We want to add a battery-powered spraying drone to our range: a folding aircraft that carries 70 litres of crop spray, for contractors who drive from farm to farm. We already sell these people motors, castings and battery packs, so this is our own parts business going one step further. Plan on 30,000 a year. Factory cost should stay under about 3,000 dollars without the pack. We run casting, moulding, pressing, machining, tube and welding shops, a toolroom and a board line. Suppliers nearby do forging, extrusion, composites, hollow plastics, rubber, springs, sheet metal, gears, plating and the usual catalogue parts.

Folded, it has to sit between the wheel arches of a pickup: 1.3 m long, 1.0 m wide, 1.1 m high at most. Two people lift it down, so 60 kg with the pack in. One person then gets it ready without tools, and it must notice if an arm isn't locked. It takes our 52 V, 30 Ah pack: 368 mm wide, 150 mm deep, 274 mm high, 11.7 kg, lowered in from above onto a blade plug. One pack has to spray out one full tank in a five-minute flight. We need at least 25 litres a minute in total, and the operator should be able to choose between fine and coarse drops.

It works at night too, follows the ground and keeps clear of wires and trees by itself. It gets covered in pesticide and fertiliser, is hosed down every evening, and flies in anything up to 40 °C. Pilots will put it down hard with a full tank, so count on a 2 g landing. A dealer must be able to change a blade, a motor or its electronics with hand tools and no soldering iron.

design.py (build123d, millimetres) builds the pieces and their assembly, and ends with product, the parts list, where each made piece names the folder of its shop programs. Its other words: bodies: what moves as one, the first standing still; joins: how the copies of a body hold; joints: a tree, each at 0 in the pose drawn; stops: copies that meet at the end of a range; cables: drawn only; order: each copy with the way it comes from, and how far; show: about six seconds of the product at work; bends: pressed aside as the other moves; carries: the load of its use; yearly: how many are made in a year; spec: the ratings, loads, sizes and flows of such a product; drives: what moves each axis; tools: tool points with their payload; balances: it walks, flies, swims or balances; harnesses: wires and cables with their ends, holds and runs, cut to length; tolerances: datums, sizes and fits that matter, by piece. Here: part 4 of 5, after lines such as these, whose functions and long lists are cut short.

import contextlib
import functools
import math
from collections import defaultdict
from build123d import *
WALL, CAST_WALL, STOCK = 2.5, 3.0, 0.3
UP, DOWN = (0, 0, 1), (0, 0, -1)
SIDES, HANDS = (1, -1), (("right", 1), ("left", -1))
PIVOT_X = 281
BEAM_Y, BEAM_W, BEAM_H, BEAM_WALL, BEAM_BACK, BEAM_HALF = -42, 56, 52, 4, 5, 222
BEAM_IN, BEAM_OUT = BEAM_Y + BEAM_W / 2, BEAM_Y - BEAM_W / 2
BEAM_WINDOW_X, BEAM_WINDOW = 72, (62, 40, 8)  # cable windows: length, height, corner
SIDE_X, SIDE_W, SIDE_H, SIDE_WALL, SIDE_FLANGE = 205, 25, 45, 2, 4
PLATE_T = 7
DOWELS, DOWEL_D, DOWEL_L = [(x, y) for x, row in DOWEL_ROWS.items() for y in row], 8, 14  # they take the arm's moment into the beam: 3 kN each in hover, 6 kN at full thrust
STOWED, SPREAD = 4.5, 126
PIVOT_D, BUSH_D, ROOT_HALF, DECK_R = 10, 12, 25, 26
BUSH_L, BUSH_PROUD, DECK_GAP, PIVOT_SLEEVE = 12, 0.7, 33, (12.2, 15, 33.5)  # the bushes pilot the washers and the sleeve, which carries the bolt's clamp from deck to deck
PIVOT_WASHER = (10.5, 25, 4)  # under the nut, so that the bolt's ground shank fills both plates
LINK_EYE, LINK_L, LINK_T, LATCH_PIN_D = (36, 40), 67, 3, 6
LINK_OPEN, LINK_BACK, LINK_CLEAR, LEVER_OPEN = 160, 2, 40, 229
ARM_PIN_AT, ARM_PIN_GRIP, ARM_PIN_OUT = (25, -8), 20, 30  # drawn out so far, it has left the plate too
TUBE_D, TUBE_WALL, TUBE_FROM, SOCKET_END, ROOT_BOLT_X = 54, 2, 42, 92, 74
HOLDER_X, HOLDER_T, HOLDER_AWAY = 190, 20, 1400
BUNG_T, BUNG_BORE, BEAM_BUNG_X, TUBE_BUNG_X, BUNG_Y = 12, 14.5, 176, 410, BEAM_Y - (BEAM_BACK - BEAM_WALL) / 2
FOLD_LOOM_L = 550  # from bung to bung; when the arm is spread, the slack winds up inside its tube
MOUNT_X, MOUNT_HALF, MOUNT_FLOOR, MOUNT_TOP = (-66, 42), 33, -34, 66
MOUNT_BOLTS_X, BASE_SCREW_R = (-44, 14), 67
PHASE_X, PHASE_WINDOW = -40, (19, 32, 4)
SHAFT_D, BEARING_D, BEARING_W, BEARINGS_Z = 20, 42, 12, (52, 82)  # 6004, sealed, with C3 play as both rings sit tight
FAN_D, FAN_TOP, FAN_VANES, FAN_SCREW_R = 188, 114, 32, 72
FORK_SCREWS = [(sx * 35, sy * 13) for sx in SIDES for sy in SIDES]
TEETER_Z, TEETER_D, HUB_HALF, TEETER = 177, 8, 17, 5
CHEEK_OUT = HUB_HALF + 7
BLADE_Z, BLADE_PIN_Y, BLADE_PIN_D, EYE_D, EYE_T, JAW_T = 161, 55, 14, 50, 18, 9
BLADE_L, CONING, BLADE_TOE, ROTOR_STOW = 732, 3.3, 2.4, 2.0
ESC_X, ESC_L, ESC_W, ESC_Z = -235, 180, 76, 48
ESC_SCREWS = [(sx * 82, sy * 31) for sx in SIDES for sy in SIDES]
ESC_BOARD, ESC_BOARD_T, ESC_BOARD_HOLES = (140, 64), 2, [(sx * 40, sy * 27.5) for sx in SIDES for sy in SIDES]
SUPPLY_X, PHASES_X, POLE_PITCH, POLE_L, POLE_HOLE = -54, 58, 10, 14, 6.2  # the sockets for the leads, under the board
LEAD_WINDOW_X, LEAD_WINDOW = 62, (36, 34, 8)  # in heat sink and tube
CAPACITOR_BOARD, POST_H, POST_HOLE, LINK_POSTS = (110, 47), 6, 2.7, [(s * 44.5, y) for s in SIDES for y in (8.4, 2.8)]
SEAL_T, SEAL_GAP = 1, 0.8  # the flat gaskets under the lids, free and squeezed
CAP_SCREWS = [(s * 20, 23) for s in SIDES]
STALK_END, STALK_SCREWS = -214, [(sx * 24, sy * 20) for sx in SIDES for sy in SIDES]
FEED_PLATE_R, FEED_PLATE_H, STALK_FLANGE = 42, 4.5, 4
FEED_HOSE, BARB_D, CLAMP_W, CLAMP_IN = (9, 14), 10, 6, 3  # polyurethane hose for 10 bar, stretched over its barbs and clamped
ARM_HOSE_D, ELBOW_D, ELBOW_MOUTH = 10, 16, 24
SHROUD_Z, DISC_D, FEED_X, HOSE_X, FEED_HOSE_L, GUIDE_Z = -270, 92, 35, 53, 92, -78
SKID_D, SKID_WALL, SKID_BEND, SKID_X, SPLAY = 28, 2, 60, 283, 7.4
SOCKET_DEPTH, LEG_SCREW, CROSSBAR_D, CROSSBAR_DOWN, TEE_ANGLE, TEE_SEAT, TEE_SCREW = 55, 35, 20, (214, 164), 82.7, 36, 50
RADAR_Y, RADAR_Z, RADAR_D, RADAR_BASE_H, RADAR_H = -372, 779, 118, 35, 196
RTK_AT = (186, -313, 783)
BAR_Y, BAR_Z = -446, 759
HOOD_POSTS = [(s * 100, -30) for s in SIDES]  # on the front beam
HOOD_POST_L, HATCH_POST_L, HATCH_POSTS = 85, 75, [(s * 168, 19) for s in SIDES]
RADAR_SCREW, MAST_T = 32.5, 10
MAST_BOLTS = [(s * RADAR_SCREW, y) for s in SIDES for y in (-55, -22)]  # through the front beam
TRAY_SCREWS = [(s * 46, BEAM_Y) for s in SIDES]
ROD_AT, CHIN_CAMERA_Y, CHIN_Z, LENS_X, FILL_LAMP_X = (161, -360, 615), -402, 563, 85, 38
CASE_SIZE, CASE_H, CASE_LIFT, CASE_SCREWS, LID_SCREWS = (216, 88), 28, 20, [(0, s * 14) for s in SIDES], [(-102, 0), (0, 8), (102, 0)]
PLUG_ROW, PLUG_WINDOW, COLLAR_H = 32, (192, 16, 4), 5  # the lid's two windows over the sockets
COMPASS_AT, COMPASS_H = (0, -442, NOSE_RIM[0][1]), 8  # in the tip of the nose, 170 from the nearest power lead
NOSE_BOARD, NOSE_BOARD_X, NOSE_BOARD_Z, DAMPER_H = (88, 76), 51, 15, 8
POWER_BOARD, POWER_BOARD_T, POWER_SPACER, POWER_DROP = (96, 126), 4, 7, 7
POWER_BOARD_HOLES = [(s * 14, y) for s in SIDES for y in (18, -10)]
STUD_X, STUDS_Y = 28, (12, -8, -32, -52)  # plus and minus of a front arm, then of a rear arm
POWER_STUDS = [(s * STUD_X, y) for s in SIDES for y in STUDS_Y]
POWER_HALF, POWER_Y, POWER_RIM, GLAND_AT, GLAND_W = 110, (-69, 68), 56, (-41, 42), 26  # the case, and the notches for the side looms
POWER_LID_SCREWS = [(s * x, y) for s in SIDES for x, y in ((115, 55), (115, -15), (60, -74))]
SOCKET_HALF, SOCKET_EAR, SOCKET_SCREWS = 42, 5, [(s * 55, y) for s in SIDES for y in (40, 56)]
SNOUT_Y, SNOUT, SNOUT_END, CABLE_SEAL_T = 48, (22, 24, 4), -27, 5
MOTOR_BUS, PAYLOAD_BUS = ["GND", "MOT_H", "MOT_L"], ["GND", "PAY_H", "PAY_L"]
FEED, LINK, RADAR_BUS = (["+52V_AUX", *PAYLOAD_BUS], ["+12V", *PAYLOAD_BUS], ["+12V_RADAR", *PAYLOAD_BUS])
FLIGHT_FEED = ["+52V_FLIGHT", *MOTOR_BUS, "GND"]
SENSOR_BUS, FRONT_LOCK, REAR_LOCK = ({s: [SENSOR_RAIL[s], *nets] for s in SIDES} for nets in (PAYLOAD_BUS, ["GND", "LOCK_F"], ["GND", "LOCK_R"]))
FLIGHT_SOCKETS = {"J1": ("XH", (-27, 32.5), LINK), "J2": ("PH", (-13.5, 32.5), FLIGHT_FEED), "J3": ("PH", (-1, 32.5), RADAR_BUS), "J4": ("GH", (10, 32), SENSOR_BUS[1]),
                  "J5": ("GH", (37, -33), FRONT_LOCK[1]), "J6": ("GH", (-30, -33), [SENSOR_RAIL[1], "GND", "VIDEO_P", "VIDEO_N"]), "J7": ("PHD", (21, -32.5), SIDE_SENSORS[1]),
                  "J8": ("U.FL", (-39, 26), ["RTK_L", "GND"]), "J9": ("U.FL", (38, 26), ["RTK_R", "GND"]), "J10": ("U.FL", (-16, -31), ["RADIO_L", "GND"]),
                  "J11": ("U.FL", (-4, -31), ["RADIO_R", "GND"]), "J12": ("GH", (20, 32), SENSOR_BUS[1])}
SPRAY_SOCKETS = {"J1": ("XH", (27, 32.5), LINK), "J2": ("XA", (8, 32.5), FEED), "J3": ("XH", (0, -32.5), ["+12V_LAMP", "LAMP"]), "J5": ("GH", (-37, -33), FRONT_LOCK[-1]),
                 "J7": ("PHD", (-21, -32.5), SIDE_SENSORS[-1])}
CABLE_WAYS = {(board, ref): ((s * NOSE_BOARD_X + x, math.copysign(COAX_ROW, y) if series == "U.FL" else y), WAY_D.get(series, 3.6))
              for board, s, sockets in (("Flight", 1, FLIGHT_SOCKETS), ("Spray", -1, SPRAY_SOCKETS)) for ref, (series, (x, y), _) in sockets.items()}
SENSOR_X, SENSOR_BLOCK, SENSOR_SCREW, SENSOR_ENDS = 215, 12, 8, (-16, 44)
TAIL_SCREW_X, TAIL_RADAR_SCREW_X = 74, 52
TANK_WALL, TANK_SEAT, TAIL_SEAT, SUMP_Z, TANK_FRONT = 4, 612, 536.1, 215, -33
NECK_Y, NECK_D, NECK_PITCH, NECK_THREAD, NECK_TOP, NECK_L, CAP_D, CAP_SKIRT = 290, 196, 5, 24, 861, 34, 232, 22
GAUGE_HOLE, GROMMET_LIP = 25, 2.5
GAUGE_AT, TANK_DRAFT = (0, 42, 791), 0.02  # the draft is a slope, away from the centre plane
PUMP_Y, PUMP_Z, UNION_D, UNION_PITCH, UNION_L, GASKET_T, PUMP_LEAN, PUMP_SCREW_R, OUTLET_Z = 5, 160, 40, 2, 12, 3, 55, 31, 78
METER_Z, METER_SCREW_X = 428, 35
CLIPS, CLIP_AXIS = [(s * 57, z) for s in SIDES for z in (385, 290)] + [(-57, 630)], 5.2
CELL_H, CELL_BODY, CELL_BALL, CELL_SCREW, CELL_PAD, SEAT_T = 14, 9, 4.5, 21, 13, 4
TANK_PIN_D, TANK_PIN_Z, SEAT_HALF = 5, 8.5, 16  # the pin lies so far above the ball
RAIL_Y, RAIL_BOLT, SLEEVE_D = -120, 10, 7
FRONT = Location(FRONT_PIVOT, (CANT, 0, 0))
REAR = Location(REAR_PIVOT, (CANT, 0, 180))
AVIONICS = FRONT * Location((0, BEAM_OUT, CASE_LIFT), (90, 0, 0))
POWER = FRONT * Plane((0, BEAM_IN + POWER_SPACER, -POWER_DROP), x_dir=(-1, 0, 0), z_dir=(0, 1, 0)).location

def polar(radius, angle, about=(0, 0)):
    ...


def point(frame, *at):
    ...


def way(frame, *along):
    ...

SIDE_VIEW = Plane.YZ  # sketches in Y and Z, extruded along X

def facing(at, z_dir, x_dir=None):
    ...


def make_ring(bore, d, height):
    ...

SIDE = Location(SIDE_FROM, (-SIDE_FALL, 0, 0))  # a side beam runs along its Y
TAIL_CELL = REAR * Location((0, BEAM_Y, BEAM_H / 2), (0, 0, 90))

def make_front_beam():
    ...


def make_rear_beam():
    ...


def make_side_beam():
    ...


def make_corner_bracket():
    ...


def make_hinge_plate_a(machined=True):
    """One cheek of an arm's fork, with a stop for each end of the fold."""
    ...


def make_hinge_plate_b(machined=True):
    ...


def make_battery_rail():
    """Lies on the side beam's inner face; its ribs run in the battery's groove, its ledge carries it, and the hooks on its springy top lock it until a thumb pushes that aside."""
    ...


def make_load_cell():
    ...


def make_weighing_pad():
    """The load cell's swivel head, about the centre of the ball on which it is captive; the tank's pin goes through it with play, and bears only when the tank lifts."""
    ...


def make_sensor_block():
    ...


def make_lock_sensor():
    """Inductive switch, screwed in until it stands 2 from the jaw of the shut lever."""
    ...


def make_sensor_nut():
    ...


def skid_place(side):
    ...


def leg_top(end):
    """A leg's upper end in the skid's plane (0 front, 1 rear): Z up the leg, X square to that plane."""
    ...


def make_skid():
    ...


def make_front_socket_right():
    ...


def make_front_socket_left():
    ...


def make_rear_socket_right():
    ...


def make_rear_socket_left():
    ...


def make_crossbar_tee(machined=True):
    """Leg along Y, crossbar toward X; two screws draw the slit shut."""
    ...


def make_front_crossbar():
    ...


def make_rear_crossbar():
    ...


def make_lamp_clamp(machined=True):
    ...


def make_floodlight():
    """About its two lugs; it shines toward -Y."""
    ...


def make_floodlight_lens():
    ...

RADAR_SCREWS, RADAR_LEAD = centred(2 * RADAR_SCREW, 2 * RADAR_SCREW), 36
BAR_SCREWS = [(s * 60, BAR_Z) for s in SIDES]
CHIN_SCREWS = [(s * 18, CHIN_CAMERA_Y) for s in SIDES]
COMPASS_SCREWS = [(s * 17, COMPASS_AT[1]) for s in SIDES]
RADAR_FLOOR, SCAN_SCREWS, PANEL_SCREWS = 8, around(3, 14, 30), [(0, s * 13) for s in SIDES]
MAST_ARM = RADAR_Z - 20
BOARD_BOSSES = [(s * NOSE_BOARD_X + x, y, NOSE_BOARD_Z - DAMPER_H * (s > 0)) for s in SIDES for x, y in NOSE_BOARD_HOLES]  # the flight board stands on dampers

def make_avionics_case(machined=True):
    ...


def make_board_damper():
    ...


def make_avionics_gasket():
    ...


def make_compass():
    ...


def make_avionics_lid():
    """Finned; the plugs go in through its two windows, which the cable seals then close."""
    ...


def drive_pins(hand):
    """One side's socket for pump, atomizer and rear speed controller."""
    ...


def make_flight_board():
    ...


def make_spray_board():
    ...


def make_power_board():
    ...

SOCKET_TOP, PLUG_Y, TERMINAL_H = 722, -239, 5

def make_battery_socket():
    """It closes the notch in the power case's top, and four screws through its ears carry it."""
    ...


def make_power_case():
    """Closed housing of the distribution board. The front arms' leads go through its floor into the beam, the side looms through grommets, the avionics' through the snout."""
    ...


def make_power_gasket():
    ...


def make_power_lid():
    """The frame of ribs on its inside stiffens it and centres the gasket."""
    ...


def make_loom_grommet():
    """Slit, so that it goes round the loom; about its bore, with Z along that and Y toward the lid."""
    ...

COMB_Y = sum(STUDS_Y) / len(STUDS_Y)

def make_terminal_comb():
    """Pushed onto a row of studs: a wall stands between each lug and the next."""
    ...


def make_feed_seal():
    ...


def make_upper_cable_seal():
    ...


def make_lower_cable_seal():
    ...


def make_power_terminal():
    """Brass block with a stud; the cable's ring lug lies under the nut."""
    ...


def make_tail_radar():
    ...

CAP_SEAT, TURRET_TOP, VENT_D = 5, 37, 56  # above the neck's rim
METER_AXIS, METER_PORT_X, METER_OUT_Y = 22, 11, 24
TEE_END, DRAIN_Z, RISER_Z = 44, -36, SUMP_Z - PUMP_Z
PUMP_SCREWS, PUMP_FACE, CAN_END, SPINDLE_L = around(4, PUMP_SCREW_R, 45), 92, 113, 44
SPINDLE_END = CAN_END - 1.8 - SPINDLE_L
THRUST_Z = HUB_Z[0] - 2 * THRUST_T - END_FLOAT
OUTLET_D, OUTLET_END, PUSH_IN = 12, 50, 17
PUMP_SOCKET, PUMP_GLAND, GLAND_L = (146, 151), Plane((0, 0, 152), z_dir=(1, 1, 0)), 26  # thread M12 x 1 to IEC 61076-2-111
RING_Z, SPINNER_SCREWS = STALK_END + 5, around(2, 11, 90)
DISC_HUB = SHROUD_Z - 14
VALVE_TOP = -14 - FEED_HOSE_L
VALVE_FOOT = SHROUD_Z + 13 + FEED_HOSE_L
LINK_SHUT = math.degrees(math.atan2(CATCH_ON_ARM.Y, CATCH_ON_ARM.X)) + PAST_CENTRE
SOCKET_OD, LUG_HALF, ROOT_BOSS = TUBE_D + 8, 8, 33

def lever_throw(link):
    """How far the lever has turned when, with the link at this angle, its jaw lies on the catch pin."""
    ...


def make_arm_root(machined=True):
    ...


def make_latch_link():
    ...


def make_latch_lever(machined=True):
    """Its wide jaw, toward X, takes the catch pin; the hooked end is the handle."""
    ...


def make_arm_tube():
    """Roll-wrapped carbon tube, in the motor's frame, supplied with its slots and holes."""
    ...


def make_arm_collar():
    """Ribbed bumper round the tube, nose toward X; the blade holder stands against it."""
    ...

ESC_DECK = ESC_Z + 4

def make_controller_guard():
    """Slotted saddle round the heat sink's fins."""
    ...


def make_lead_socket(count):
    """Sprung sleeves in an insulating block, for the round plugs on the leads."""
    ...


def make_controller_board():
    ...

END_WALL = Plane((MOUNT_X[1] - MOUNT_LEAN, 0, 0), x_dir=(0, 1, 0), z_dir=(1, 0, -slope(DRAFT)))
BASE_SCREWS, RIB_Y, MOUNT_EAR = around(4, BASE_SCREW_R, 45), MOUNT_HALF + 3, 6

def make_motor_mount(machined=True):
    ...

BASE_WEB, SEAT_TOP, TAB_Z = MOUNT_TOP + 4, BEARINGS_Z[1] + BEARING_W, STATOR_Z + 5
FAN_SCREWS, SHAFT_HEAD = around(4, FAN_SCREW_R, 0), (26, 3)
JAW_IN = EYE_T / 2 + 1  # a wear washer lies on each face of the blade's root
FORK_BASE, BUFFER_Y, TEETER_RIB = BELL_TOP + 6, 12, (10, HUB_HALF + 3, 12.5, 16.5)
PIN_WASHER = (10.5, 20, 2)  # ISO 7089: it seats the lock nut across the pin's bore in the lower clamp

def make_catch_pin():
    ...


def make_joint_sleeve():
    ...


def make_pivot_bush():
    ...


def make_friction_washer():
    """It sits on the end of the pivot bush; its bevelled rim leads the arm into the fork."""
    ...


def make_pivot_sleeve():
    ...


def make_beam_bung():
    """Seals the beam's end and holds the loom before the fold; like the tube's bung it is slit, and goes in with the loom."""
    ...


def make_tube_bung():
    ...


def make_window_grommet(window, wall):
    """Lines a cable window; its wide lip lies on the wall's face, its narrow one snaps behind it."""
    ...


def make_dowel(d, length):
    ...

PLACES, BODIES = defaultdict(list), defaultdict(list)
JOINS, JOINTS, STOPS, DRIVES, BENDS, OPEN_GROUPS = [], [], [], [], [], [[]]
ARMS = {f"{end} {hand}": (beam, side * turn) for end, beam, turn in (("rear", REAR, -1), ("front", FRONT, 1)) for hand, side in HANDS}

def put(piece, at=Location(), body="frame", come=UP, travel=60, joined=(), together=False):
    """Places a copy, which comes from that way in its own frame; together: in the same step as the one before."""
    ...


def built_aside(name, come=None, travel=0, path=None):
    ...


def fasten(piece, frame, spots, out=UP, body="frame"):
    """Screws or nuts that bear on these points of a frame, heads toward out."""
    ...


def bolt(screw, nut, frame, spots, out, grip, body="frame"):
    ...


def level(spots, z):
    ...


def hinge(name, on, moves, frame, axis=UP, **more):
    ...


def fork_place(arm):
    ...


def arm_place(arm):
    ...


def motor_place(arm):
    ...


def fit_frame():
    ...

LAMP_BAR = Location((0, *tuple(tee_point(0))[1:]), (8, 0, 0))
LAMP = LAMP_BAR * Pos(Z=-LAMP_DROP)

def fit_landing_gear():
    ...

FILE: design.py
def fit_latch(arm, root, at):
    link_at = at * Location((*LINK_EYE, 0), (0, 0, LINK_OPEN))
    lever_at = link_at * Location((LINK_L, 0, 0), (0, 0, LEVER_OPEN - LINK_OPEN))
    link = put("Latch link", link_at, f"{arm} link", (1, -1, 0))
    put("Latch pin", link_at * Pos(Z=-LUG_HALF), f"{arm} arm", joined=[(root, "press")])
    put("Latch lever", lever_at, f"{arm} lever", (0, -1, 0), 30)
    put("Latch pin", lever_at * Pos(Z=-LUG_HALF), f"{arm} lever", joined=[(BODIES[f"{arm} lever"][0], "press")])
    # Open, link and lever hang free; shut, the pull along the link holds them past centre against the catch pin
    hinge(f"{arm} link", f"{arm} arm", f"{arm} link", link_at, range=[LINK_CLEAR - LINK_OPEN, LINK_BACK], holds_by="hand")
    STOPS.append({"joint": f"{arm} link", "at": LINK_BACK, "between": [link, root]})
    hinge(f"{arm} lever", f"{arm} link", f"{arm} lever", lever_at, range=[0, lever_throw(LINK_SHUT)], holds_by="hand", after={f"{arm} link": LINK_SHUT - LINK_OPEN})


ESC_BOARD_Z, SEAL_SINKS = ESC_DECK + 0.5, (SEAL_T - SEAL_GAP) / 2


def fit_controller(arm, tube, at):
    body, face = f"{arm} arm", ESC_BOARD_Z + ESC_BOARD_T
    for s in SIDES:
        put("Lead boot", at * Pos(X=s * LEAD_WINDOW_X), body, joined=[(tube, "press")])
    put("Controller guard", at, body)
    with built_aside(f"{arm} controller", way(at, *UP), 40):
        board = put("Controller board", at * Pos(Z=ESC_BOARD_Z), body)
        for name, x in (("Supply socket", SUPPLY_X), ("Phase socket", PHASES_X)):
            put(name, at * Pos(x, 0, ESC_BOARD_Z), body, DOWN, joined=[(board, "solder")])
        posts = [put("Link post", at * Pos(*spot, face), body, joined=[(board, "solder")], together=k > 0) for k, spot in enumerate(LINK_POSTS)]
        put("Capacitor board", at * Pos(Z=face + POST_H), body, joined=[(post, "solder") for post in posts])
        put("Thermal pad", at * Pos(Z=ESC_DECK), body, DOWN)
        put("Controller sink", at, body, DOWN)
        fasten("Screw M3x8", at, level(ESC_BOARD_HOLES, face), body=body)
    put("Controller gasket", at * Pos(Z=ESC_DECK - SEAL_SINKS), body)
    put("Controller lid", at * Pos(Z=SEAL_GAP), body)
    for s in SIDES:
        put("Controller strap", at * Pos(X=s * ESC_SCREWS[0][0]) * SIDE_VIEW.location, body, (0, -1, 0))
    fasten("Screw M4x60", at, level(ESC_SCREWS, ESC_DECK + SEAL_GAP + 3), body=body)


def fit_motor(arm, at, spin):
    body, rotor = f"{arm} arm", f"{arm} rotor"
    with built_aside(f"{arm} motor", way(at, *UP), 60):
        base, inner_rings = put("Motor base", at, body), []
        for z, come in zip(BEARINGS_Z[::-1], (UP, DOWN)):
            put("Bearing outer ring", at * Pos(Z=z), body, come, joined=[(base, "press")])
            inner_rings.append(put("Bearing inner ring", at * Pos(Z=z), rotor, together=True))
            if z == BEARINGS_Z[1]:
                put("Bearing spacer", at * Pos(Z=BEARINGS_Z[0] + BEARING_W), rotor, DOWN)
        put("Motor grommet", at * facing((PHASE_X, 0, MOUNT_TOP), DOWN, (1, 0, 0)), body, joined=[(base, "snap")])
        stator = put("Stator", at, body, joined=[(base, "glue")])
        ring = put("Magnet ring", at, rotor, together=True)
        bell = put("Motor bell", spin, rotor, joined=[(ring, "glue")])
        shaft = put("Motor shaft", at, rotor, travel=80, joined=[(copy, "press") for copy in [bell] + inner_rings])
        put("Circlip", at * Pos(Z=BEARINGS_Z[0] - 1.2), rotor, DOWN, 10, [(shaft, "snap")])
        put("Fan cover", spin, rotor)
        fasten("Screw M3x6", spin, level(FAN_SCREWS, FAN_TOP), body=rotor)
    fasten("Screw M5x16", at, level(BASE_SCREWS, MOUNT_TOP - MOUNT_EAR), DOWN, body)
    spread = {f"{arm} pin": ARM_PIN_OUT, f"{arm} fold": SPREAD - STOWED, **{f"{arm} blade {k}": -s * BLADE_SPREAD for k, s in enumerate(SIDES, 1)}}
    hinge(rotor, body, rotor, at, (0, 0, ARMS[arm][1]), after={f"{arm} link": LINK_CLEAR - LINK_OPEN, **spread})
    DRIVES.append({"joint": rotor, "by": [stator, ring], "rated": 20, "peak": 40, "speed": 2500 * 6})  # 65 rpm a volt is 0.147 N m an ampere


BLADE_SPREAD, BLADE_SWING = 90 + BLADE_TOE, 203


def fit_rotor_head(arm, at):
    rotor, head, hand = f"{arm} rotor", f"{arm} teeter", ARMS[arm][1]
    fork = put("Rotor fork", at, rotor)
    fasten("Screw M6x16", at, level(FORK_SCREWS, FORK_BASE), body=rotor)
    buffers = [put("Rubber buffer", at * Pos(0, s * BUFFER_Y, FORK_BASE), rotor, travel=90) for s in SIDES]
    with built_aside(f"{arm} propeller", way(at, *UP), 80):
        put("Upper clamp", at, head)
        for s in SIDES:
            put("Teeter bush", at * facing((s * HUB_HALF, 0, TEETER_Z), (s, 0, 0)), head, joined=[(BODIES[head][0], "press")])
        for k, s in list(enumerate(SIDES, 1))[::hand]:
            pivot, blade = at * Pos(0, s * BLADE_PIN_Y, BLADE_Z), f"{arm} blade {k}"
            put("Blade pin", pivot * Pos(Z=JAW_IN + JAW_T - 2), head)
            washer = put("Wear washer", pivot * Pos(Z=EYE_T / 2), head, DOWN)
            sense, folded = "ccw" if hand > 0 else "cw", pivot * Rot(Z=180 + s * BLADE_TOE)
            with built_aside(blade, way(folded, *DOWN), 50):
                spar = put(f"Blade spar {sense}", folded, blade)
                root = put(f"Blade {sense}", folded, blade, joined=[(spar, "overmould")])
            put("Wear washer", pivot * Pos(Z=-JAW_IN), head, DOWN)
            hinge(blade, head, blade, pivot, range=sorted([0, -s * BLADE_SWING]), holds_by=[washer, root],
                  after={f"{arm} link": LINK_CLEAR - LINK_OPEN, f"{arm} pin": ARM_PIN_OUT, f"{arm} fold": SPREAD - STOWED})
        lower = put("Lower clamp", at, head, DOWN)
        pins, seat = [(0, s * BLADE_PIN_Y) for s in SIDES], BLADE_Z - JAW_IN - JAW_T
        fasten("Washer M10", at, level(pins, seat), DOWN, head)
        fasten("Lock nut M10", at, level(pins, seat - PIN_WASHER[2]), DOWN, head)
    bolt("Teeter bolt", "Lock nut M8", at, [(CHEEK_OUT, 0, TEETER_Z)], (1, 0, 0), 2 * CHEEK_OUT, rotor)
    hinge(head, rotor, head, at * Pos(Z=TEETER_Z), (1, 0, 0), range=[-TEETER, TEETER], holds_by=[buffers[0], lower])
    BENDS.extend([buffer, lower] for buffer in buffers)
    STOPS.extend({"joint": head, "at": s * TEETER, "between": [lower, fork]} for s in SIDES)


def fit_atomizer(arm, at):
    def clamp(hose, z):
        put("Hose clamp", PLACES["Feed hose"][-1] * Pos(Z=z), body, DOWN, z + 10, [(hose, "crimp")])

    body, disc = f"{arm} arm", f"{arm} disc"
    elbow = put("Hose elbow", at, body, (1, 0, 0))
    stalk = put("Atomizer stalk", at, body, DOWN)
    fasten("Screw M3x8", at, level(STALK_SCREWS, MOUNT_FLOOR - STALK_FLANGE), DOWN, body)
    upper = put("Feed hose", at * Pos(HOSE_X, 0, VALVE_TOP), body, DOWN, joined=[(elbow, "press")])
    clamp(upper, FEED_HOSE_L - CLAMP_IN - CLAMP_W)
    put("Hose guide", at, body, DOWN, 170, [(stalk, "press")])
    put("Lock ring", at, body, DOWN)
    clamp(upper, CLAMP_IN)
    valve = put("Drip valve", at, body, DOWN, 20, [(upper, "press")])
    lower = put("Feed hose", at * Pos(FEED_X, 0, VALVE_FOOT - FEED_HOSE_L), body, DOWN, joined=[(valve, "press")])
    clamp(lower, FEED_HOSE_L - CLAMP_IN - CLAMP_W)
    clamp(lower, CLAMP_IN)
    with built_aside(f"{arm} atomizer", way(at, *DOWN), 40):
        drive = [put("Atomizer motor", at, body), put("Atomizer rotor", at, disc, together=True)]
        shroud = put("Atomizer shroud", at, body, DOWN, 90, [(lower, "press")])
        put("Feed plate", at * Pos(Z=SHROUD_Z - FEED_PLATE_H), body, DOWN, joined=[(shroud, "glue")])
        fasten("Screw M3x8", at, level(SPINNER_SCREWS, SHROUD_Z), DOWN, body)
        put("Spray disc", at, disc, DOWN)
        fasten("Screw M3x8", at, [(0, 0, DISC_HUB)], DOWN, disc)
    for s in SIDES:
        fasten("Screw M3x8", at, [(0, s * 25, RING_Z)], (0, s, 0), body)
    hinge(disc, body, disc, at * Pos(Z=SHROUD_Z))
    DRIVES.append({"joint": disc, "by": drive, "rated": 0.21, "peak": 0.45, "speed": 14000 * 6})  # fine drops at 14000 rpm up to 4 litres a minute, coarse ones at 3500 rpm with 16


def fit_arm(arm):
    (beam, hand), body = ARMS[arm], f"{arm} arm"
    fork, along, motor = fork_place(arm), arm_place(arm), motor_place(arm)
    root_at, spin = fork * Rot(Z=STOWED), motor * Rot(Z=hand * ROTOR_STOW)
    with built_aside(body, way(fork, 0.3, 1, 0), 260):
        tube = put("Arm tube", motor, body)
        put("Tube bung", along * facing((TUBE_BUNG_X + BUNG_T / 2, 0, 0), (-1, 0, 0)), body, travel=TUBE_BUNG_X - 20, joined=[(tube, "press")])
        put("Arm collar", along * facing((HOLDER_X - HOLDER_T / 2, 0, 0), (-1, 0, 0), (0, hand * math.sqrt(3), 1)), body, travel=160, joined=[(tube, "glue")])
        root = put("Arm root", root_at, body, (-1, 0, 0), joined=[(tube, "glue")])
        put("Motor mount", motor, body, (1, 0, 0), 160, [(tube, "glue")])
        put("Pivot sleeve", root_at * Pos(Z=-PIVOT_SLEEVE[2] / 2), body, (-1, 0, 0))
        for s in SIDES:
            fasten("Button screw M5x8", root_at, [(ROOT_BOLT_X, s * ROOT_BOSS, 0)], (0, s, 0), body)
            fasten("Button screw M5x12", motor, [(x, s * RIB_Y, 0) for x in MOUNT_BOLTS_X], (0, s, 0), body)
            deck = root_at * facing((0, 0, s * ROOT_HALF), (0, 0, s))
            bush = put("Pivot bush", deck * Pos(Z=BUSH_PROUD - BUSH_L), body, joined=[(root, "press")])
            washer = put("Friction washer", deck, body, joined=[(bush, "press")])
        fit_latch(arm, root, root_at)
        if beam is REAR:
            fit_atomizer(arm, motor)
        put("Arm end cap", motor * END_WALL.location, body)
        fasten("Screw M3x6", motor * END_WALL.location, level(CAP_SCREWS, WALL), body=body)
        fit_motor(arm, motor, spin)
        fit_controller(arm, tube, motor * Pos(X=ESC_X))
        fit_rotor_head(arm, spin)
    fasten("Pivot bolt", beam, [(hand * PIVOT_X, 0, BEAM_H / 2 + PLATE_T)])
    put("Pivot washer", beam * facing((hand * PIVOT_X, 0, -BEAM_H / 2 - PLATE_T), DOWN), travel=22)
    put("Lock nut M10", PLACES["Pivot washer"][-1] * Pos(Z=PIVOT_WASHER[2]), travel=18)
    plate = "Hinge plate b-" + root.rpartition("-")[2]
    # Folded, the arm pin holds the arm, and the washers' friction only steadies its swing; spread, the latch draws it onto its stop
    hinge(f"{arm} fold", "frame", body, fork, range=[0, SPREAD - STOWED], holds_by=[washer, plate], after={f"{arm} link": LINK_CLEAR - LINK_OPEN, f"{arm} pin": ARM_PIN_OUT})
    STOPS.extend({"joint": f"{arm} fold", "at": angle, "between": [root, plate]} for angle in (0, SPREAD - STOWED))
    pin = beam * Pos(hand * (PIVOT_X + ARM_PIN_AT[1]), ARM_PIN_AT[0], BEAM_H / 2 + PLATE_T)
    put("Arm pin", pin, f"{arm} pin", travel=ARM_PIN_GRIP + 10)
    above = arm.replace("rear", "front")  # the front arm's folded blades lie over the rear arm's pin
    opened = {"after": {f"{above} link": LINK_CLEAR - LINK_OPEN, f"{above} pin": ARM_PIN_OUT, f"{above} fold": SPREAD - STOWED}} if beam is REAR else {}
    JOINTS.append({"name": f"{arm} pin", "type": "slide", "on": "frame", "moves": f"{arm} pin", "at": pin.position, "axis": way(pin, *UP), "range": [0, ARM_PIN_OUT], "loose": True, **opened})
    holder = along * facing((HOLDER_X, 0, 0), (-hand, 0, 0), (0, -hand, 0))
    put("Blade holder", holder, f"{arm} holder", (1, 0, 0), 160)
    JOINTS.append({"name": f"{arm} holder", "type": "slide", "on": "frame", "moves": f"{arm} holder", "at": holder.position, "axis": way(holder, 1, 0, 0), "range": [0, HOLDER_AWAY], "loose": True})


def fit_electrics():
    case = put("Power case", POWER)
    for s in SIDES:
        put("Case grommet", POWER * Pos(s * BEAM_WINDOW_X, POWER_DROP, WALL - POWER_SPACER), joined=[("Front beam-1", "snap")])
    with built_aside("power board", way(POWER, *UP), 70):
        board = put("Power board", POWER)
        put("Battery socket", come=tuple(way(POWER, *UP)), joined=[(board, "solder"), (case, "glue")])  # a bead of sealant closes the notch round it
        studs = [put("Power terminal", POWER * Pos(*at, POWER_BOARD_T), joined=[(board, "solder")], together=k > 0) for k, at in enumerate(POWER_STUDS)]
        for s, row in zip(SIDES, (studs[:4], studs[4:])):
            put("Terminal comb", POWER * Location((s * STUD_X, COMB_Y, POWER_BOARD_T), (0, 0, 90 - 90 * s)), joined=[(stud, "press") for stud in row])
    fasten("Screw M4x16", POWER, level(POWER_BOARD_HOLES, POWER_BOARD_T))
    fasten("Tapping screw 3.5x13", POWER, level(SOCKET_SCREWS, POWER_BOARD_T + SOCKET_EAR))
    for s in SIDES:
        put("Loom grommet", POWER * facing((-s * (POWER_HALF - 1.5), *GLAND_AT), (1, 0, 0), (0, 1, 0)), come=(0, 1, 0), travel=35, joined=[(case, "press")])
    put("Avionics case", AVIONICS)
    fasten("Button screw M4x8", AVIONICS, [(x, z - CASE_LIFT, WALL) for x, z in CASE_SCREWS])
    for k, at in enumerate(BOARD_BOSSES[:4]):
        put("Board damper", AVIONICS * Pos(at), together=k > 0)
    for name, s in (("Flight board", 1), ("Spray board", -1)):
        put(name, AVIONICS * Pos(s * NOSE_BOARD_X, 0, NOSE_BOARD_Z))
    fasten("Screw M3x6", AVIONICS, [(x, y, NOSE_BOARD_Z + 1.6) for x, y, _ in BOARD_BOSSES])
    put("Avionics gasket", AVIONICS * Pos(Z=CASE_H - SEAL_SINKS))
    put("Avionics lid", AVIONICS * Pos(Z=CASE_H + SEAL_GAP))
    fasten("Screw M3x8", AVIONICS, level(LID_SCREWS, CASE_H + SEAL_GAP + WALL))
    put("Tail radar", TAIL_FACE)
    fasten("Button screw M4x8", TAIL_FACE, [(s * TAIL_RADAR_SCREW_X, 0, 3) for s in SIDES])


TAIL_FACE, RADAR, BAR = REAR * Location((0, BEAM_OUT, 0), (90, 0, 0)), Pos(0, RADAR_Y, RADAR_Z), Location((0, BAR_Y, BAR_Z), (90, 0, 0))
SEAL_FACE = CASE_H + SEAL_GAP + COLLAR_H


def fit_covers():
    put("Feed seal", POWER * facing((0, SNOUT_Y, SNOUT_END), DOWN, (1, 0, 0)), travel=10, joined=[("Power case-1", "press")])
    put("Power gasket", POWER * Pos(Z=POWER_RIM - SEAL_SINKS), travel=20)
    put("Power lid", POWER * Pos(Z=POWER_RIM + SEAL_GAP), travel=20)
    fasten("Tapping screw 2.9x9.5", POWER, level(POWER_LID_SCREWS, POWER_RIM + SEAL_GAP + WALL))
    put("Tail cover", TAIL_FACE)
    fasten("Button screw M4x8", TAIL_FACE, [(s * TAIL_SCREW_X, 0, WALL) for s in SIDES])
    for at, (x, z) in zip(HOOD_POSTS, HATCH_POSTS):
        put("Hood post", FRONT * Pos(*at, BEAM_H / 2))
        put("Hatch post", FRONT * facing((x, BEAM_OUT, z), (0, -1, 0)))
    with built_aside("hood", path=[way(FRONT, 0, -8, 0), way(FRONT, 0, 0, 200)]):
        put("Nose hood")
        for s in SIDES:
            put("RTK antenna", Pos(s * RTK_AT[0], *RTK_AT[1:]))
            fasten("Antenna nut", Pos(Z=-WALL), [(s * RTK_AT[0], *RTK_AT[1:])], DOWN)
        with built_aside("camera bar", (0, -1, 0), 40):
            put("Camera bar", BAR)
            for s in SIDES:
                put("Fill lamp", BAR * Pos(X=s * FILL_LAMP_X), come=DOWN)
            put("Fisheye module", BAR, come=DOWN)
        fasten("Tapping screw 2.9x9.5", BAR, [(x, 0, -WALL) for x, _ in BAR_SCREWS], DOWN)
        with built_aside("radar", UP, 40):
            base = put("Radar base", RADAR)
            drive = [put("Scan stator", RADAR), put("Scan rotor", RADAR, "radar", together=True)]
            fasten("Screw M3x8", RADAR, level(SCAN_SCREWS, RADAR_FLOOR - 3), DOWN)
            put("Radar panel", RADAR, "radar")
            fasten("Screw M3x8", RADAR, level(PANEL_SCREWS, 41), body="radar")
            put("Radome", RADAR, travel=180, joined=[(base, "glue")])
        for s in SIDES:
            put("Radar bracket", Pos(X=s * RADAR_SCREW) * SIDE_VIEW.location, come=(0, -1, 0))
        fasten("Screw M4x25", RADAR, level(RADAR_SCREWS, MAST_ARM - RADAR_Z), DOWN)
    fasten("Screw M4x60", FRONT, level(MAST_BOLTS, -BEAM_H / 2), DOWN)
    hinge("radar", "frame", "radar", RADAR * Pos(Z=28))
    DRIVES.append({"joint": "radar", "by": drive, "rated": 0.04, "peak": 0.1, "speed": 900 * 6})
    fasten("Screw M4x8", FRONT, level(HOOD_POSTS, BEAM_H / 2 + HOOD_POST_L + WALL))
    with built_aside("tray", (0, -0.3, -1), 60):
        put("Nose tray")
        put("Chin camera", Pos(0, CHIN_CAMERA_Y, CHIN_Z), come=DOWN)
        fasten("Screw M3x8", Location(), level(CHIN_SCREWS, CHIN_Z + WALL))
        put("Compass", Pos(COMPASS_AT))
        fasten("Screw M3x8", Location(), level(COMPASS_SCREWS, COMPASS_AT[2] - WALL), DOWN)
        for s in SIDES:
            put("Rod antenna", Pos(s * ROD_AT[0], ROD_AT[1], ROD_AT[2] - WALL), come=DOWN)
            fasten("Lock nut M6", Location(), [(s * ROD_AT[0], *ROD_AT[1:])])
    fasten("Button screw M4x8", FRONT, level(TRAY_SCREWS, -BEAM_H / 2 - WALL), DOWN)
    for name, s in (("Upper", 1), ("Lower", -1)):
        put(f"{name} cable seal", AVIONICS * Pos(0, s * PLUG_ROW, SEAL_FACE), travel=10, joined=[("Avionics lid-1", "press")])
    put("Nose hatch", come=(0, -1, 0), travel=120)
    fasten("Screw M4x8", FRONT, [(x, BEAM_OUT - HATCH_POST_L - WALL, z) for x, z in HATCH_POSTS], (0, -1, 0))


SUMP_TEE, METER, CAP = Pos(0, PUMP_Y, PUMP_Z), Location((0, TANK_FRONT, METER_Z), (90, 0, 0)), Pos(0, NECK_Y, NECK_TOP)
GAUGE = Pos(GAUGE_AT) * Pos(Z=GROMMET_LIP)
CAP_TETHER = [(point(CAP, *polar(CAP_D / 2 - 2, 240), 5 - CAP_SKIRT), (-0.5, -0.85, 0)), (point(CAP, *polar(150, 250), -32), (1, -0.3, 0)),
              (point(CAP, *polar(NECK_D / 2 + 0.5, 264), -29), (0.1, 1, 0))]


def pump_place(side):
    return SUMP_TEE * Rot(X=PUMP_LEAN) * facing((0, 0, 0), (side, 0, 0), (0, side, 0))


def fit_pump(name, side):
    at = pump_place(side)
    put("Union gasket", at * Pos(Z=TEE_END - 0.25))
    put("Union nut", at * Pos(Z=TEE_END + GASKET_T / 2))
    with built_aside(name, way(at, *UP), 30):
        can = put("Pump can", at)
        put("Pump spindle", at * Pos(Z=SPINDLE_END), come=DOWN, joined=[(can, "press")])
        with built_aside(f"{name} impeller", way(at, *DOWN), 50):
            impeller = put("Impeller", at, name)
            put("Impeller bush", at, name, DOWN, joined=[(impeller, "press")])
            put("Impeller magnet", at * Pos(Z=94), name, joined=[(impeller, "weld")])  # its plastic jacket is welded to the hub
        put("Pump seal", at * Pos(Z=PUMP_FACE - 0.6), come=DOWN)
        with built_aside(f"{name} housing", way(at, *DOWN), 60):
            housing = put("Pump housing", at)
            put("Thrust ring", at * Pos(Z=THRUST_Z), joined=[(housing, "press")])
        drive = [put("Pump motor", at * Rot(Z=45 - 45 * side)), put("Pump rotor", at, name, together=True)]
        fasten("Tapping screw 2.9x16", at, level(PUMP_SCREWS, PUMP_FACE + 6))
    put("Pump plug", PLACES["Pump motor"][-1], travel=15)
    put("Hose union", at * facing((0, OUTLET_END + 1, OUTLET_Z), (0, 1, 0)), travel=25, joined=[(housing, "press")])
    hinge(name, "frame", name, at * Pos(Z=PUMP_FACE))  # the magnet coupling turns rotor and impeller as one body
    DRIVES.append({"joint": name, "by": drive, "rated": 0.18, "peak": 0.35, "speed": 11000 * 6})  # 16 litres a minute at 2.9 bar


def fit_tank():
    with built_aside("tank", UP, 750):
        tank = put("Tank")
        for k, pad in enumerate(PLACES["Weighing pad"], 1):
            put("Tank seat", facing(point(pad, 0, 0, CELL_PAD + SEAT_T), way(pad, *DOWN), way(pad, 1, 0, 0)), joined=[(tank, "weld"), (f"Weighing pad-{k}", "rests")])
        put("Sump tee", SUMP_TEE, come=DOWN, joined=[(tank, "weld")])
        put("Filler neck", CAP, joined=[(tank, "weld")])
        put("Meter pad", METER, joined=[(tank, "weld")])
        put("Flow meter", METER)
        fasten("Tapping screw 3.5x13", METER, [(s * METER_SCREW_X, 0, 16) for s in SIDES])
        put("Strainer", SUMP_TEE, come=DOWN, travel=110)
        put("Union gasket", SUMP_TEE * Pos(Z=DRAIN_Z - GASKET_T - 0.25), come=DOWN)
        put("Drain cap", SUMP_TEE * Pos(Z=DRAIN_Z), come=DOWN)
        fit_pump("right pump", 1)
        fit_pump("left pump", -1)
        for x, z in CLIPS:
            put("Cable clip", facing((x, TANK_FRONT + TANK_DRAFT * abs(x), z), (math.copysign(TANK_DRAFT, x), -1, 0), (1, math.copysign(TANK_DRAFT, x), 0)), joined=[(tank, "weld")])
        grommet = put("Gauge grommet", Pos(GAUGE_AT), joined=[(tank, "snap")])
        put("Level gauge", GAUGE, travel=520, joined=[(grommet, "press")])
        with built_aside("cap", UP, 60):
            cap = put("Tank cap", CAP)
            put("Cap gasket", CAP * Pos(Z=-0.5), come=DOWN, joined=[(cap, "press")])
        put("Port plug", CAP * Location((0, 0, TURRET_TOP), (0, 0, -55)), joined=[(cap, "press")])
    for k, pad in enumerate(PLACES["Weighing pad"], 1):
        put("Tank pin", pad * facing((SEAT_HALF, 0, TANK_PIN_Z), (1, 0, 0), (0, 1, 0)), travel=2 * SEAT_HALF + 6, joined=[(f"Tank seat-{k}", "snap")])


fit_frame()
fit_landing_gear()
fit_electrics()
for each in ARMS:
    fit_arm(each)
fit_tank()
fit_covers()
put("Battery", travel=330, joined=[("Battery rail-1", "snap"), ("Battery rail-2", "snap")])


# ---------------------------------------------------------------- cables and hoses
# 52 V, 320 A while it sprays with a full tank, 385 A on a pack that has sagged to 46 V: battery, through its own fuse and electronic switch, to the power board.
#   Each rotor motor, 74 A, 90 A at its rating and 230 A for seconds: two M5 studs, AWG6 leads, the speed controller on its arm, AWG4 phase leads at 111 A.
#     The controller limits the current by three shunts, and its heat by a thermistor. Sensorless: no encoder, no brake.
#   Each pump, 4.6 A, and each atomizer, 7 A: an 8 A fuse on the power board and that side's loom; the driver is inside the motor.
#   Spray board, 1.2 A: a 3 A fuse and the avionics feed. Flight board, 0.2 A: a 1 A fuse and the flight feed.
# 12 V, 0.6 A: made on the flight board for its processor and radio alone; the sensors' rail backs it up through a diode.
# 12 V, 1.7 A: made on the spray board for the floodlight alone, with a 2.5 A fuse.
# 12 V, 2.7 A: made on the spray board. Load cells, flow meter, level gauge, tail radar and rear lock switches by the side looms;
#   flight board by the link, and from there the radar with its scan motor, the cameras, the compass and the front lock switches by their own cables.
#   The thin sensor cables have a 1.5 A fuse on the left and, with the cameras, a 2 A fuse on the right; the radar has a 2 A fuse.
# 3.3 V: made on each board. The motor bus commands the speed controllers; the payload bus serves pumps, atomizers and sensors.
# There is no stop button: the radio disarms the drives, each driver stops when its bus falls silent, and the battery's switch cuts the 52 V.

HARNESSES = []
BUS_COLOURS = ("red", "black", "white", "blue", "black")


def harness(name, after, ends, runs, holds=None, wires=(), cables=()):
    HARNESSES.append({"name": name, "after": after, "ends": ends, "holds": holds or {}, "runs": runs, "wires": list(wires), "cables": list(cables)})


def plug(board, ref, copy=1, **more):
    return {"board": f"{board} board-{copy}", "ref": ref, **more}


def lead(copy, frame, at, out, by="lead", **more):
    return {"on": copy, "by": by, "at": point(frame, *at), "out": way(frame, *out).normalized(), **more}


def hold(frame, at, along, **by):
    return {"at": point(frame, *at), "along": way(frame, *along).normalized(), **by}


def led(frame, *spots, hand=1):
    return [point(frame, hand * x, y, z) for x, y, z in spots]


def sealed(board, ref):
    """The way of a socket's cable out through the avionics lid."""
    return [point(AVIONICS, *CABLE_WAYS[board, ref][0], z) for z in (SEAL_FACE - CABLE_SEAL_T + 1, SEAL_FACE + 2)]


def cable(kind, d, start, end, nets, amps, pins=None):
    colours = BUS_COLOURS[nets[0] == "GND":]
    return {"kind": kind, "d": d, "from": start, "to": end,
            "cores": [[net, str(pin), str(k + 1), colours[k], amps if k < 2 else 0.05] for k, (net, pin) in enumerate(zip(nets, pins or range(1, 5)))]}


def sensor_cable(start, end, nets, amps=0.35, first=1):
    return cable(f"{len(nets)}x0.14 twisted cable", 2.3 + 0.4 * len(nets), start, end, nets, amps, range(first, first + 4))


def arm_number(arm):
    return list(ARMS).index(arm) + 1


def controller_socket(name, arm):
    n = arm_number(arm)
    at = PLACES[name][n - 1]
    return lead(f"{name}-{n}", at, (0, 0, -POLE_L), DOWN, "bullet", row=way(at, 0, -1, 0), pitch=POLE_PITCH, amps=170, mm2=25)


def arm_loom(arm, side):
    """What each arm has: two studs, the bungs at both sides of the fold, and the speed controller."""
    (beam, hand), n, motor = ARMS[arm], arm_number(arm), motor_place(arm)
    first = (4 if side > 0 else 0) + (2 if beam is REAR else 0)
    ends = {name: lead(f"Power terminal-{k + 1}", POWER, (*POWER_STUDS[k], POWER_BOARD_T + TERMINAL_H), (-side, 0, 0), "ring M5", row=way(POWER, *UP), amps=200, mm2=16)
            for k, name in enumerate(("plus", "minus"), first)}
    ends |= {"supply": controller_socket("Supply socket", arm), "command": plug("Controller", "J3", n, out=way(motor, *DOWN))}
    holds = {"beam": hold(beam, (hand * BEAM_BUNG_X, BUNG_Y, 0), (1, 0, 0), by=f"Beam bung-{n}"), "root": hold(arm_place(arm), (TUBE_BUNG_X, 0, 0), (1, 0, 0), by=f"Tube bung-{n}"),
             "tube": hold(motor, (ESC_X - 125, 0, -5), (1, 0, 0))}
    fold = led(beam, (245, -34, 0), (286, -20, 0), hand=hand) + [point(arm_place(arm), x, hand * y, z) for x, y, z in ((25, -11, 0), (90, 13, 0), (160, 0, 13), (230, -13, 0), (300, 0, -13))]
    runs = [{"via": ["beam", FOLD_LOOM_L, *fold, "root", 50.5, "tube"], "cover": "braid"},
            ["tube", 89, point(motor, ESC_X - 72, 0, 0), "supply"], ["tube", 95, point(motor, ESC_X - 74, 0, 16), "command"]]
    wires = [["+52V", "plus.1", "supply.1", "AWG6 red silicone", 90], ["GND", "minus.1", "supply.2", "AWG6 black silicone", 90]]
    return ends, holds, runs, wires


def arm_harness(name, arm, last, ends, runs, holds, wires, cables):
    """The loom is drawn into the open arm with its slit bung; the frame's side of it is held and plugged after the last step."""
    in_arm = ("supply", "command", "atomizer", "elbow", "root", "tube", "mount")
    ends, holds = ({key: spot if key in in_arm else {**spot, "after": last} for key, spot in spots.items()} for spots in (ends, holds))
    harness(name, f"Pivot sleeve-{arm_number(arm)}", ends, runs, holds, wires, cables)


def wire_front_arm(hand, side):
    ends, holds, runs, wires = arm_loom(f"front {hand}", side)
    ends["bus"] = plug("Power", "J13" if side > 0 else "J12")
    holds["window"] = hold(FRONT, (side * 84, -20, 0), (side * 0.7, -0.7, 0))
    runs += [["plus", 56, "window"], ["minus", 59, "window"], ["bus", 115, *led(FRONT, (22, 26, -4), (52, 20, -2), hand=side), "window"], ["window", 102, point(FRONT, side * 122, BUNG_Y, 0), "beam"]]
    arm_harness(f"Front {hand} arm", f"front {hand}", f"@front {hand} arm", ends, runs, holds, wires, [sensor_cable("bus", "command", MOTOR_BUS, 0.05)])


def wire_side(hand, side):
    arm, board = f"rear {hand}", "Flight" if side > 0 else "Spray"
    (ends, holds, runs, wires), n, motor, here = arm_loom(arm, side), arm_number(arm), motor_place(arm), Location()
    ends |= {"drives": plug("Power", "J11" if side > 0 else "J10", amps=8.5, keyed="label"), "sensors": plug(board, "J7", keyed="label"),
             "atomizer": lead(f"Atomizer motor-{n}", motor, (0, 0, SHROUD_Z + 52), UP, "Micro-Fit 2x2", amps=8.5, after=f"Atomizer motor-{n}"), "elbow": lead(f"Hose elbow-{n}", motor, (ELBOW_MOUTH + PUSH_IN, 0, 0), (-1, 0, 0), "fitting"),
             "outlet": lead("Flow meter-1", METER, (side * 38, METER_OUT_Y, METER_AXIS), (side, 0, 0), "fitting"),
             "pump": lead(f"Pump motor-{n}", PLACES["Pump motor"][n - 1] * PUMP_GLAND.location, (0, 0, GLAND_L), UP, "M12 power 4", drawn=f"Pump plug-{n}"),
             "cell": lead(f"Load cell-{n}", PLACES["Load cell"][n - 1], (side * 11, 0, 5), (side, 0, 0), "M5 4", exit=way(SIDE, 0, 1, 0)),
             "lock": lead(f"Lock sensor-{n}", PLACES["Lock sensor"][n - 1], (0, 0, SENSOR_ENDS[0]), DOWN, "M8 3")}
    holds |= {f"tie {k}": hold(SIDE, (side * SIDE_X, y, -SIDE_H / 2 - 10), (0, 1, 0), tie=f"Side beam-{n}") for k, y in enumerate((100, 235, 290, 430, 560), 1)}
    holds |= {"case": hold(PLACES["Loom grommet"][n - 1], (0, 0, 0), UP, by=f"Loom grommet-{n}"), "nose": hold(FRONT, (side * 142, 35, -49), (side, 0.1, 0)), "mount": hold(motor, (-85, 0, -14), (1, 0, 0))}
    holds |= {f"clip {k}": hold(PLACES["Cable clip"][2 * n + k - 3], (0, 0, CLIP_AXIS), (0, 1, 0), by=f"Cable clip-{2 * n + k - 2}") for k in (1, 2)}
    behind_battery = led(here, (192, -27, 552), (160, -24, 550), hand=side)
    runs += [["plus", 80, "case"], ["minus", 80, "case"], ["drives", 120, *led(FRONT, (19, 34, -53), (45, 40, -52), hand=side), "case"], ["case", 34, "nose"],
             {"via": ["sensors", 260, *sealed(board, "J7"), *led(FRONT, (70, -126, -32), (62, -108, -52), (70, -70, -40), (100, -32, -36), (122, 2, -50), hand=side), "nose"], "cover": "ties"},
             ["nose", 87, point(FRONT, side * 188, 50, -55), "tie 1"], {"via": ["tie 1", 136, "tie 2", 55, "tie 3", 141, "tie 4", 131, "tie 5"], "cover": "braid"},
             {"via": ["tie 5", 336, *led(REAR, (185, 70, -2), (135, 48, -3), (86, 26, 0), (70, -8, 0), (93, -39, 0), hand=-side), "beam"], "cover": "braid"},
             ["tube", 276, point(motor, ESC_X, 0, -14), "mount"], ["mount", 285, point(motor, -10, 0, -19), "atomizer"], ["mount", 128, "elbow"],
             ["outlet", 325, *led(here, (110, -55, 452), (170, -20, 465), (202, 65, 508), hand=side), "tie 4"],
             ["tie 2", 310, *behind_battery, *led(here, (120, -39, 538), (68, -39, 510), hand=side), "clip 1", 95, "clip 2", 170, *led(here, (75, -38, 256), (130, -22, 240), hand=side), "pump"],
             ["cell", 138, *led(SIDE, (226, 385, 22), (224, 406, -10), hand=side), "tie 4"],
             ["lock", 310, *led(REAR, (135, -80, 18), (103, -58, 36), (100, -15, 34), (145, 45, 14), hand=-side), "tie 5"]]
    if side > 0:
        ends |= {"tank": lead("Flow meter-1", METER, (25, -18, 28), (1, 0, 0), "M8 4"), "tail": lead("Tail radar-1", TAIL_FACE, (-25, -20, 13), (0, -1, 0), "M5 4", exit=way(TAIL_FACE, *DOWN))}
        runs += [["tie 2", 330, *behind_battery, (122, -39, 522), (102, -39, 470), (96, -48, 425), "tank"], ["tail", 285, *led(REAR, (-35, -64, -39), (-90, 0, -36), (-160, 55, -16)), "tie 5"]]
    else:
        ends |= {"tank": lead("Level gauge-1", GAUGE, (-18.5, 0, 15), (-1, 0, 0), "M8 4"), "tail": lead("Load cell-3", TAIL_CELL, (-11, 0, 5), (-1, 0, 0), "M5 4", exit=way(TAIL_CELL, 0, -1, 0))}
        holds["clip 3"] = hold(PLACES["Cable clip"][-1], (0, 0, CLIP_AXIS), (0, 1, 0), by="Cable clip-5")
        runs += [["tie 2", 235, *behind_battery, (-120, -39, 552), (-70, -39, 575), "clip 3", 222, (-57, -33, 705), (-72, 25, 788), "tank"],
                 ["tail", 290, *led(REAR, (50, -25, 38), (110, 35, 24)), "tie 5"]]
    nets = drive_pins(hand[0].upper())
    arm_harness(f"{hand.title()} side", arm, "@tank", ends, runs, holds, wires, [
        cable("4xAWG18 cable", 6.2, "drives", "pump", nets[:4], 4.6), cable("4xAWG18 cable", 6.2, "drives", "atomizer", nets[6:10], 7, range(7, 11)),
        cable("3x0.14 twisted cable", 3.5, "drives", "command", MOTOR_BUS, 0.05, (5, 6, 12)), {"kind": "PU hose 10x7.5", "d": ARM_HOSE_D, "from": "outlet", "to": "elbow"},
        *[sensor_cable("sensors", end, SENSOR_BUS[side], first=1 + 4 * k) for k, end in enumerate(("tail", "tank", "cell"))], sensor_cable("sensors", "lock", REAR_LOCK[side], 0.05, 13)])

def wire_motor(arm):
    n, motor = arm_number(arm), motor_place(arm)
    harness(f"{arm.capitalize()} phases", f"@{arm} motor", {"bridge": controller_socket("Phase socket", arm), "stator": lead(f"Stator-{n}", motor, (PHASE_X, 0, TAB_Z), DOWN, row=way(motor, 0, -1, 0), pitch=9)},
            [["bridge", 230, *led(motor, (ESC_X + 82, 0, 2), (-110, 0, 3), (PHASE_X - 8, 0, 12)), "stator"]],
            wires=[[f"PHASE_{p}", f"bridge.{k}", f"stator.{k}", "AWG4 black silicone", 111] for k, p in enumerate("ABC", 1)])


def single(name, after, start, end, length, spots, kind):
    harness(name, after, {"a": start, "b": end}, [["a", length, *spots, "b"]], cables=[{**kind, "from": "a", "to": "b"}])


def jumper(name, start, end, length, spots, nets, size, amps):
    colours = BUS_COLOURS[nets[0] == "GND":]
    harness(name, "Avionics lid-1", {"a": start, "b": end}, [{"via": ["a", length, *spots, "b"], "cover": "twisted"}],
            wires=[[net, f"a.{k}", f"b.{k}", f"{size} {colours[k - 1]}", amps if k < 3 else 0.05] for k, net in enumerate(nets, 1)])


def wire_nose():
    here, coax = Location(), {"kind": "coax", "d": 1.13}
    jumper("Avionics feed", plug("Power", "J14", after="Power board-1"), plug("Spray", "J2"), 145, led(FRONT, (0, -38, 47), (-8, -64, 69), (-24, -90, 72), (-38, -114, 66)) + sealed("Spray", "J2")[::-1], FEED, "AWG22", 1.2)
    jumper("Flight feed", plug("Power", "J15", after="Power board-1"), plug("Flight", "J2"), 160, led(FRONT, (0, -38, 34), (9, -54, 50), (14, -68, 70), (24, -92, 72), (34, -114, 66)) + sealed("Flight", "J2")[::-1],
           FLIGHT_FEED, "AWG26", 0.2)
    jumper("Board link", plug("Spray", "J1"), plug("Flight", "J1"), 85, sealed("Spray", "J1") + led(FRONT, (0, -120, 58)) + sealed("Flight", "J1")[::-1], LINK, "AWG22", 2.6)
    single("Radar", "@hood", plug("Flight", "J3"), lead("Scan stator-1", RADAR, (0, RADAR_LEAD, RADAR_FLOOR), DOWN), 160, sealed("Flight", "J3") + [(40, -396, 712), (14, -366, 744)], sensor_cable("a", "b", RADAR_BUS, 1.25))
    single("Fisheyes", "@hood", plug("Flight", "J4"), lead("Fisheye module-1", BAR, (0, 0, 0), DOWN), 145, sealed("Flight", "J4") + [(50, -402, 704), (18, -415, 745)], sensor_cable("a", "b", SENSOR_BUS[1]))
    single("Compass", "@tray", plug("Flight", "J12"), lead("Compass-1", Pos(COMPASS_AT), (0, 0, COMPASS_H), UP), 165, sealed("Flight", "J12") + [(55, -412, 680), (10, -440, 640)],
           sensor_cable("a", "b", SENSOR_BUS[1], 0.05))
    single("Chin camera", "@tray", plug("Flight", "J6"), lead("Chin camera-1", here, (0, CHIN_CAMERA_Y, CHIN_Z), UP), 105, sealed("Flight", "J6") + [(10, -394, 612)], sensor_cable("a", "b", FLIGHT_SOCKETS["J6"][2], 0.2))
    for n, (hand, side) in enumerate(HANDS, 1):
        single(f"RTK {hand}", "@hood", plug("Flight", f"J{10 - n}", exit=way(AVIONICS, 0, 1, 0)), lead(f"RTK antenna-{n}", PLACES["RTK antenna"][n - 1], (0, 0, -12), DOWN), (185, 300)[n - 1],
               sealed("Flight", f"J{10 - n}") + ([(98, -390, 702), (170, -330, 738)] if side > 0 else [(-20, -402, 684), (-98, -390, 702), (-170, -330, 738)]), coax)
        single(f"Radio {hand}", "@tray", plug("Flight", f"J{12 - n}", exit=way(AVIONICS, 0, -1, 0)), lead(f"Rod antenna-{n}", PLACES["Rod antenna"][n - 1], (0, 0, 11), UP), (185, 285)[n - 1],
               sealed("Flight", f"J{12 - n}") + ([(78, -402, 642), (145, -376, 650)] if side > 0 else [(26, -402, 640), (-60, -405, 642), (-145, -376, 650)]), coax)
        single(f"Front {hand} lock", "Avionics lid-1", plug("Flight" if side > 0 else "Spray", "J5"), lead(f"Lock sensor-{n + 2}", PLACES["Lock sensor"][n + 1], (0, 0, SENSOR_ENDS[0]), DOWN), 155,
               sealed("Flight" if side > 0 else "Spray", "J5") + led(FRONT, (106, -122, -10), (150, -82, -3), hand=side), sensor_cable("a", "b", FRONT_LOCK[side], 0.05))
        single(f"{hand.title()} pump hose", "Port plug-1", lead(f"Hose union-{n}", PLACES["Hose union"][n - 1], (0, 0, 1), UP, "fitting"),
               lead("Flow meter-1", METER, (side * METER_PORT_X, -66, METER_AXIS), (0, -1, 0), "fitting"), 212, led(here, (66, -70, 232), (24, -62, 290), hand=side), {"kind": "clear PU hose 12x9", "d": 12})


def wire_floodlight():
    leg = skid_place(-1) * leg_top(0)
    holds = {f"tie {k}": hold(LAMP_BAR, (x, CROSSBAR_D / 2 + 2.3, 0), (1, 0, 0), tie="Front crossbar-1") for k, x in enumerate((-62, -158), 1)}
    holds |= {f"tie {k}": hold(Pos(point(leg, 0, 0, -down)), (0, SKID_D / 2 + 2.4, 0), tuple(way(leg, *UP)), tie="Skid-2") for k, down in ((3, 160), (4, 75))}
    harness("Floodlight", "Avionics lid-1", {"a": plug("Spray", "J3"), "b": lead("Floodlight-1", LAMP, (-14, 8, -30), (0, 1, 0))},
            [["a", 380, *sealed("Spray", "J3"), *led(FRONT, (-48, -122, -26), (-46, -106, -40), (-62, -84, -33), (-90, -72, -33)), (-135, -322, 592), (-196, -272, 560), "tie 4", 85, "tie 3", 108, (-212, -316, 382), "tie 2", 96, "tie 1", 95,
              point(LAMP, -30, 32, 0), "b"]], holds, cables=[cable("2x0.34 cable", 4.2, "a", "b", SPRAY_SOCKETS["J3"][2], 1.7)])


for each, sign in HANDS:
    wire_front_arm(each, sign)
    wire_side(each, sign)
for each in ARMS:
    wire_motor(each)
wire_nose()
wire_floodlight()

def copies(name, piece):
    return [at * piece for at in PLACES[name]]


if __name__ == "__main__":
    assembly = Compound(children=[
        *copies("Front beam", make_front_beam()),  # Front beam
        *copies("Beam grommet", make_window_grommet(BEAM_WINDOW, BEAM_BACK)),  # Beam grommet
        *copies("Corner bracket", make_corner_bracket()),  # Corner bracket
        *copies("Side beam", make_side_beam()),  # Side beam
        *copies("Joint sleeve", make_joint_sleeve()),  # Joint sleeve
        *copies("Battery rail", make_battery_rail()),  # Battery rail
        *copies("Crush sleeve", make_ring(5.3, SLEEVE_D, SIDE_W)),  # Crush sleeve
        *copies("Washer M5", make_ring(5.3, 10, 1)),  # Washer M5
        *copies("Rear beam", make_rear_beam()),  # Rear beam
        *copies("Load cell", make_load_cell()),  # Load cell
        *copies("Weighing pad", make_weighing_pad()),  # Weighing pad
        *copies("Beam bung", make_beam_bung()),  # Beam bung
        *copies("Hinge plate a", make_hinge_plate_a()),  # Hinge plate a
        *copies("Catch pin", make_catch_pin()),  # Catch pin
        *copies("Hinge plate b", make_hinge_plate_b()),  # Hinge plate b
        *copies("Plate dowel", make_dowel(DOWEL_D, DOWEL_L)),  # Plate dowel
        *copies("Sensor block", make_sensor_block()),  # Sensor block
        *copies("Lock sensor", make_lock_sensor()),  # Lock sensor
        *copies("Sensor nut", make_sensor_nut()),  # Sensor nut
        *copies("Skid", make_skid()),  # Skid
        *copies("Crossbar tee", make_crossbar_tee()),  # Crossbar tee
        *copies("Front socket right", make_front_socket_right()),  # Front socket right
        *copies("Rear socket right", make_rear_socket_right()),  # Rear socket right
        *copies("Front crossbar", make_front_crossbar()),  # Front crossbar
        *copies("Rear crossbar", make_rear_crossbar()),  # Rear crossbar
        *copies("Lamp clamp", make_lamp_clamp()),  # Lamp clamp
        *copies("Floodlight", make_floodlight()),  # Floodlight
        *copies("Floodlight lens", make_floodlight_lens()),  # Floodlight lens
        *copies("Front socket left", make_front_socket_left()),  # Front socket left
        *copies("Rear socket left", make_rear_socket_left()),  # Rear socket left
        *copies("Power board", make_power_board()),  # Power board
        *copies("Battery socket", make_battery_socket()),  # Battery socket
        *copies("Power terminal", make_power_terminal()),  # Power terminal
        *copies("Terminal comb", make_terminal_comb()),  # Terminal comb
        *copies("Power case", make_power_case()),  # Power case
        *copies("Case grommet", make_window_grommet(BEAM_WINDOW, BEAM_BACK + WALL)),  # Case grommet
        *copies("Loom grommet", make_loom_grommet()),  # Loom grommet
        *copies("Power gasket", make_power_gasket()),  # Power gasket
        *copies("Power lid", make_power_lid()),  # Power lid
        *copies("Feed seal", make_feed_seal()),  # Feed seal
        *copies("Avionics case", make_avionics_case()),  # Avionics case
        *copies("Flight board", make_flight_board()),  # Flight board
        *copies("Spray board", make_spray_board()),  # Spray board
        *copies("Avionics lid", make_avionics_lid()),  # Avionics lid
        *copies("Board damper", make_board_damper()),  # Board damper
        *copies("Avionics gasket", make_avionics_gasket()),  # Avionics gasket
        *copies("Upper cable seal", make_upper_cable_seal()),  # Upper cable seal
        *copies("Lower cable seal", make_lower_cable_seal()),  # Lower cable seal
        *copies("Compass", make_compass()),  # Compass
        *copies("Tail radar", make_tail_radar()),  # Tail radar
        *copies("Arm tube", make_arm_tube()),  # Arm tube
        *copies("Tube bung", make_tube_bung()),  # Tube bung
        *copies("Arm collar", make_arm_collar()),  # Arm collar
        *copies("Arm root", make_arm_root()),  # Arm root
        *copies("Motor mount", make_motor_mount()),  # Motor mount
        *copies("Pivot bush", make_pivot_bush()),  # Pivot bush
        *copies("Friction washer", make_friction_washer()),  # Friction washer
        *copies("Pivot sleeve", make_pivot_sleeve()),  # Pivot sleeve
        *copies("Pivot washer", make_ring(*PIVOT_WASHER)),  # Pivot washer
        *copies("Latch link", make_latch_link()),  # Latch link
        *copies("Latch pin", make_dowel(LATCH_PIN_D, 2 * LUG_HALF)),  # Latch pin
        *copies("Latch lever", make_latch_lever()),  # Latch lever
        *copies("Controller guard", make_controller_guard()),  # Controller guard
        *copies("Controller board", make_controller_board()),  # Controller board
        *copies("Supply socket", make_lead_socket(2)),  # Supply socket
        *copies("Phase socket", make_lead_socket(3)),  # Phase socket
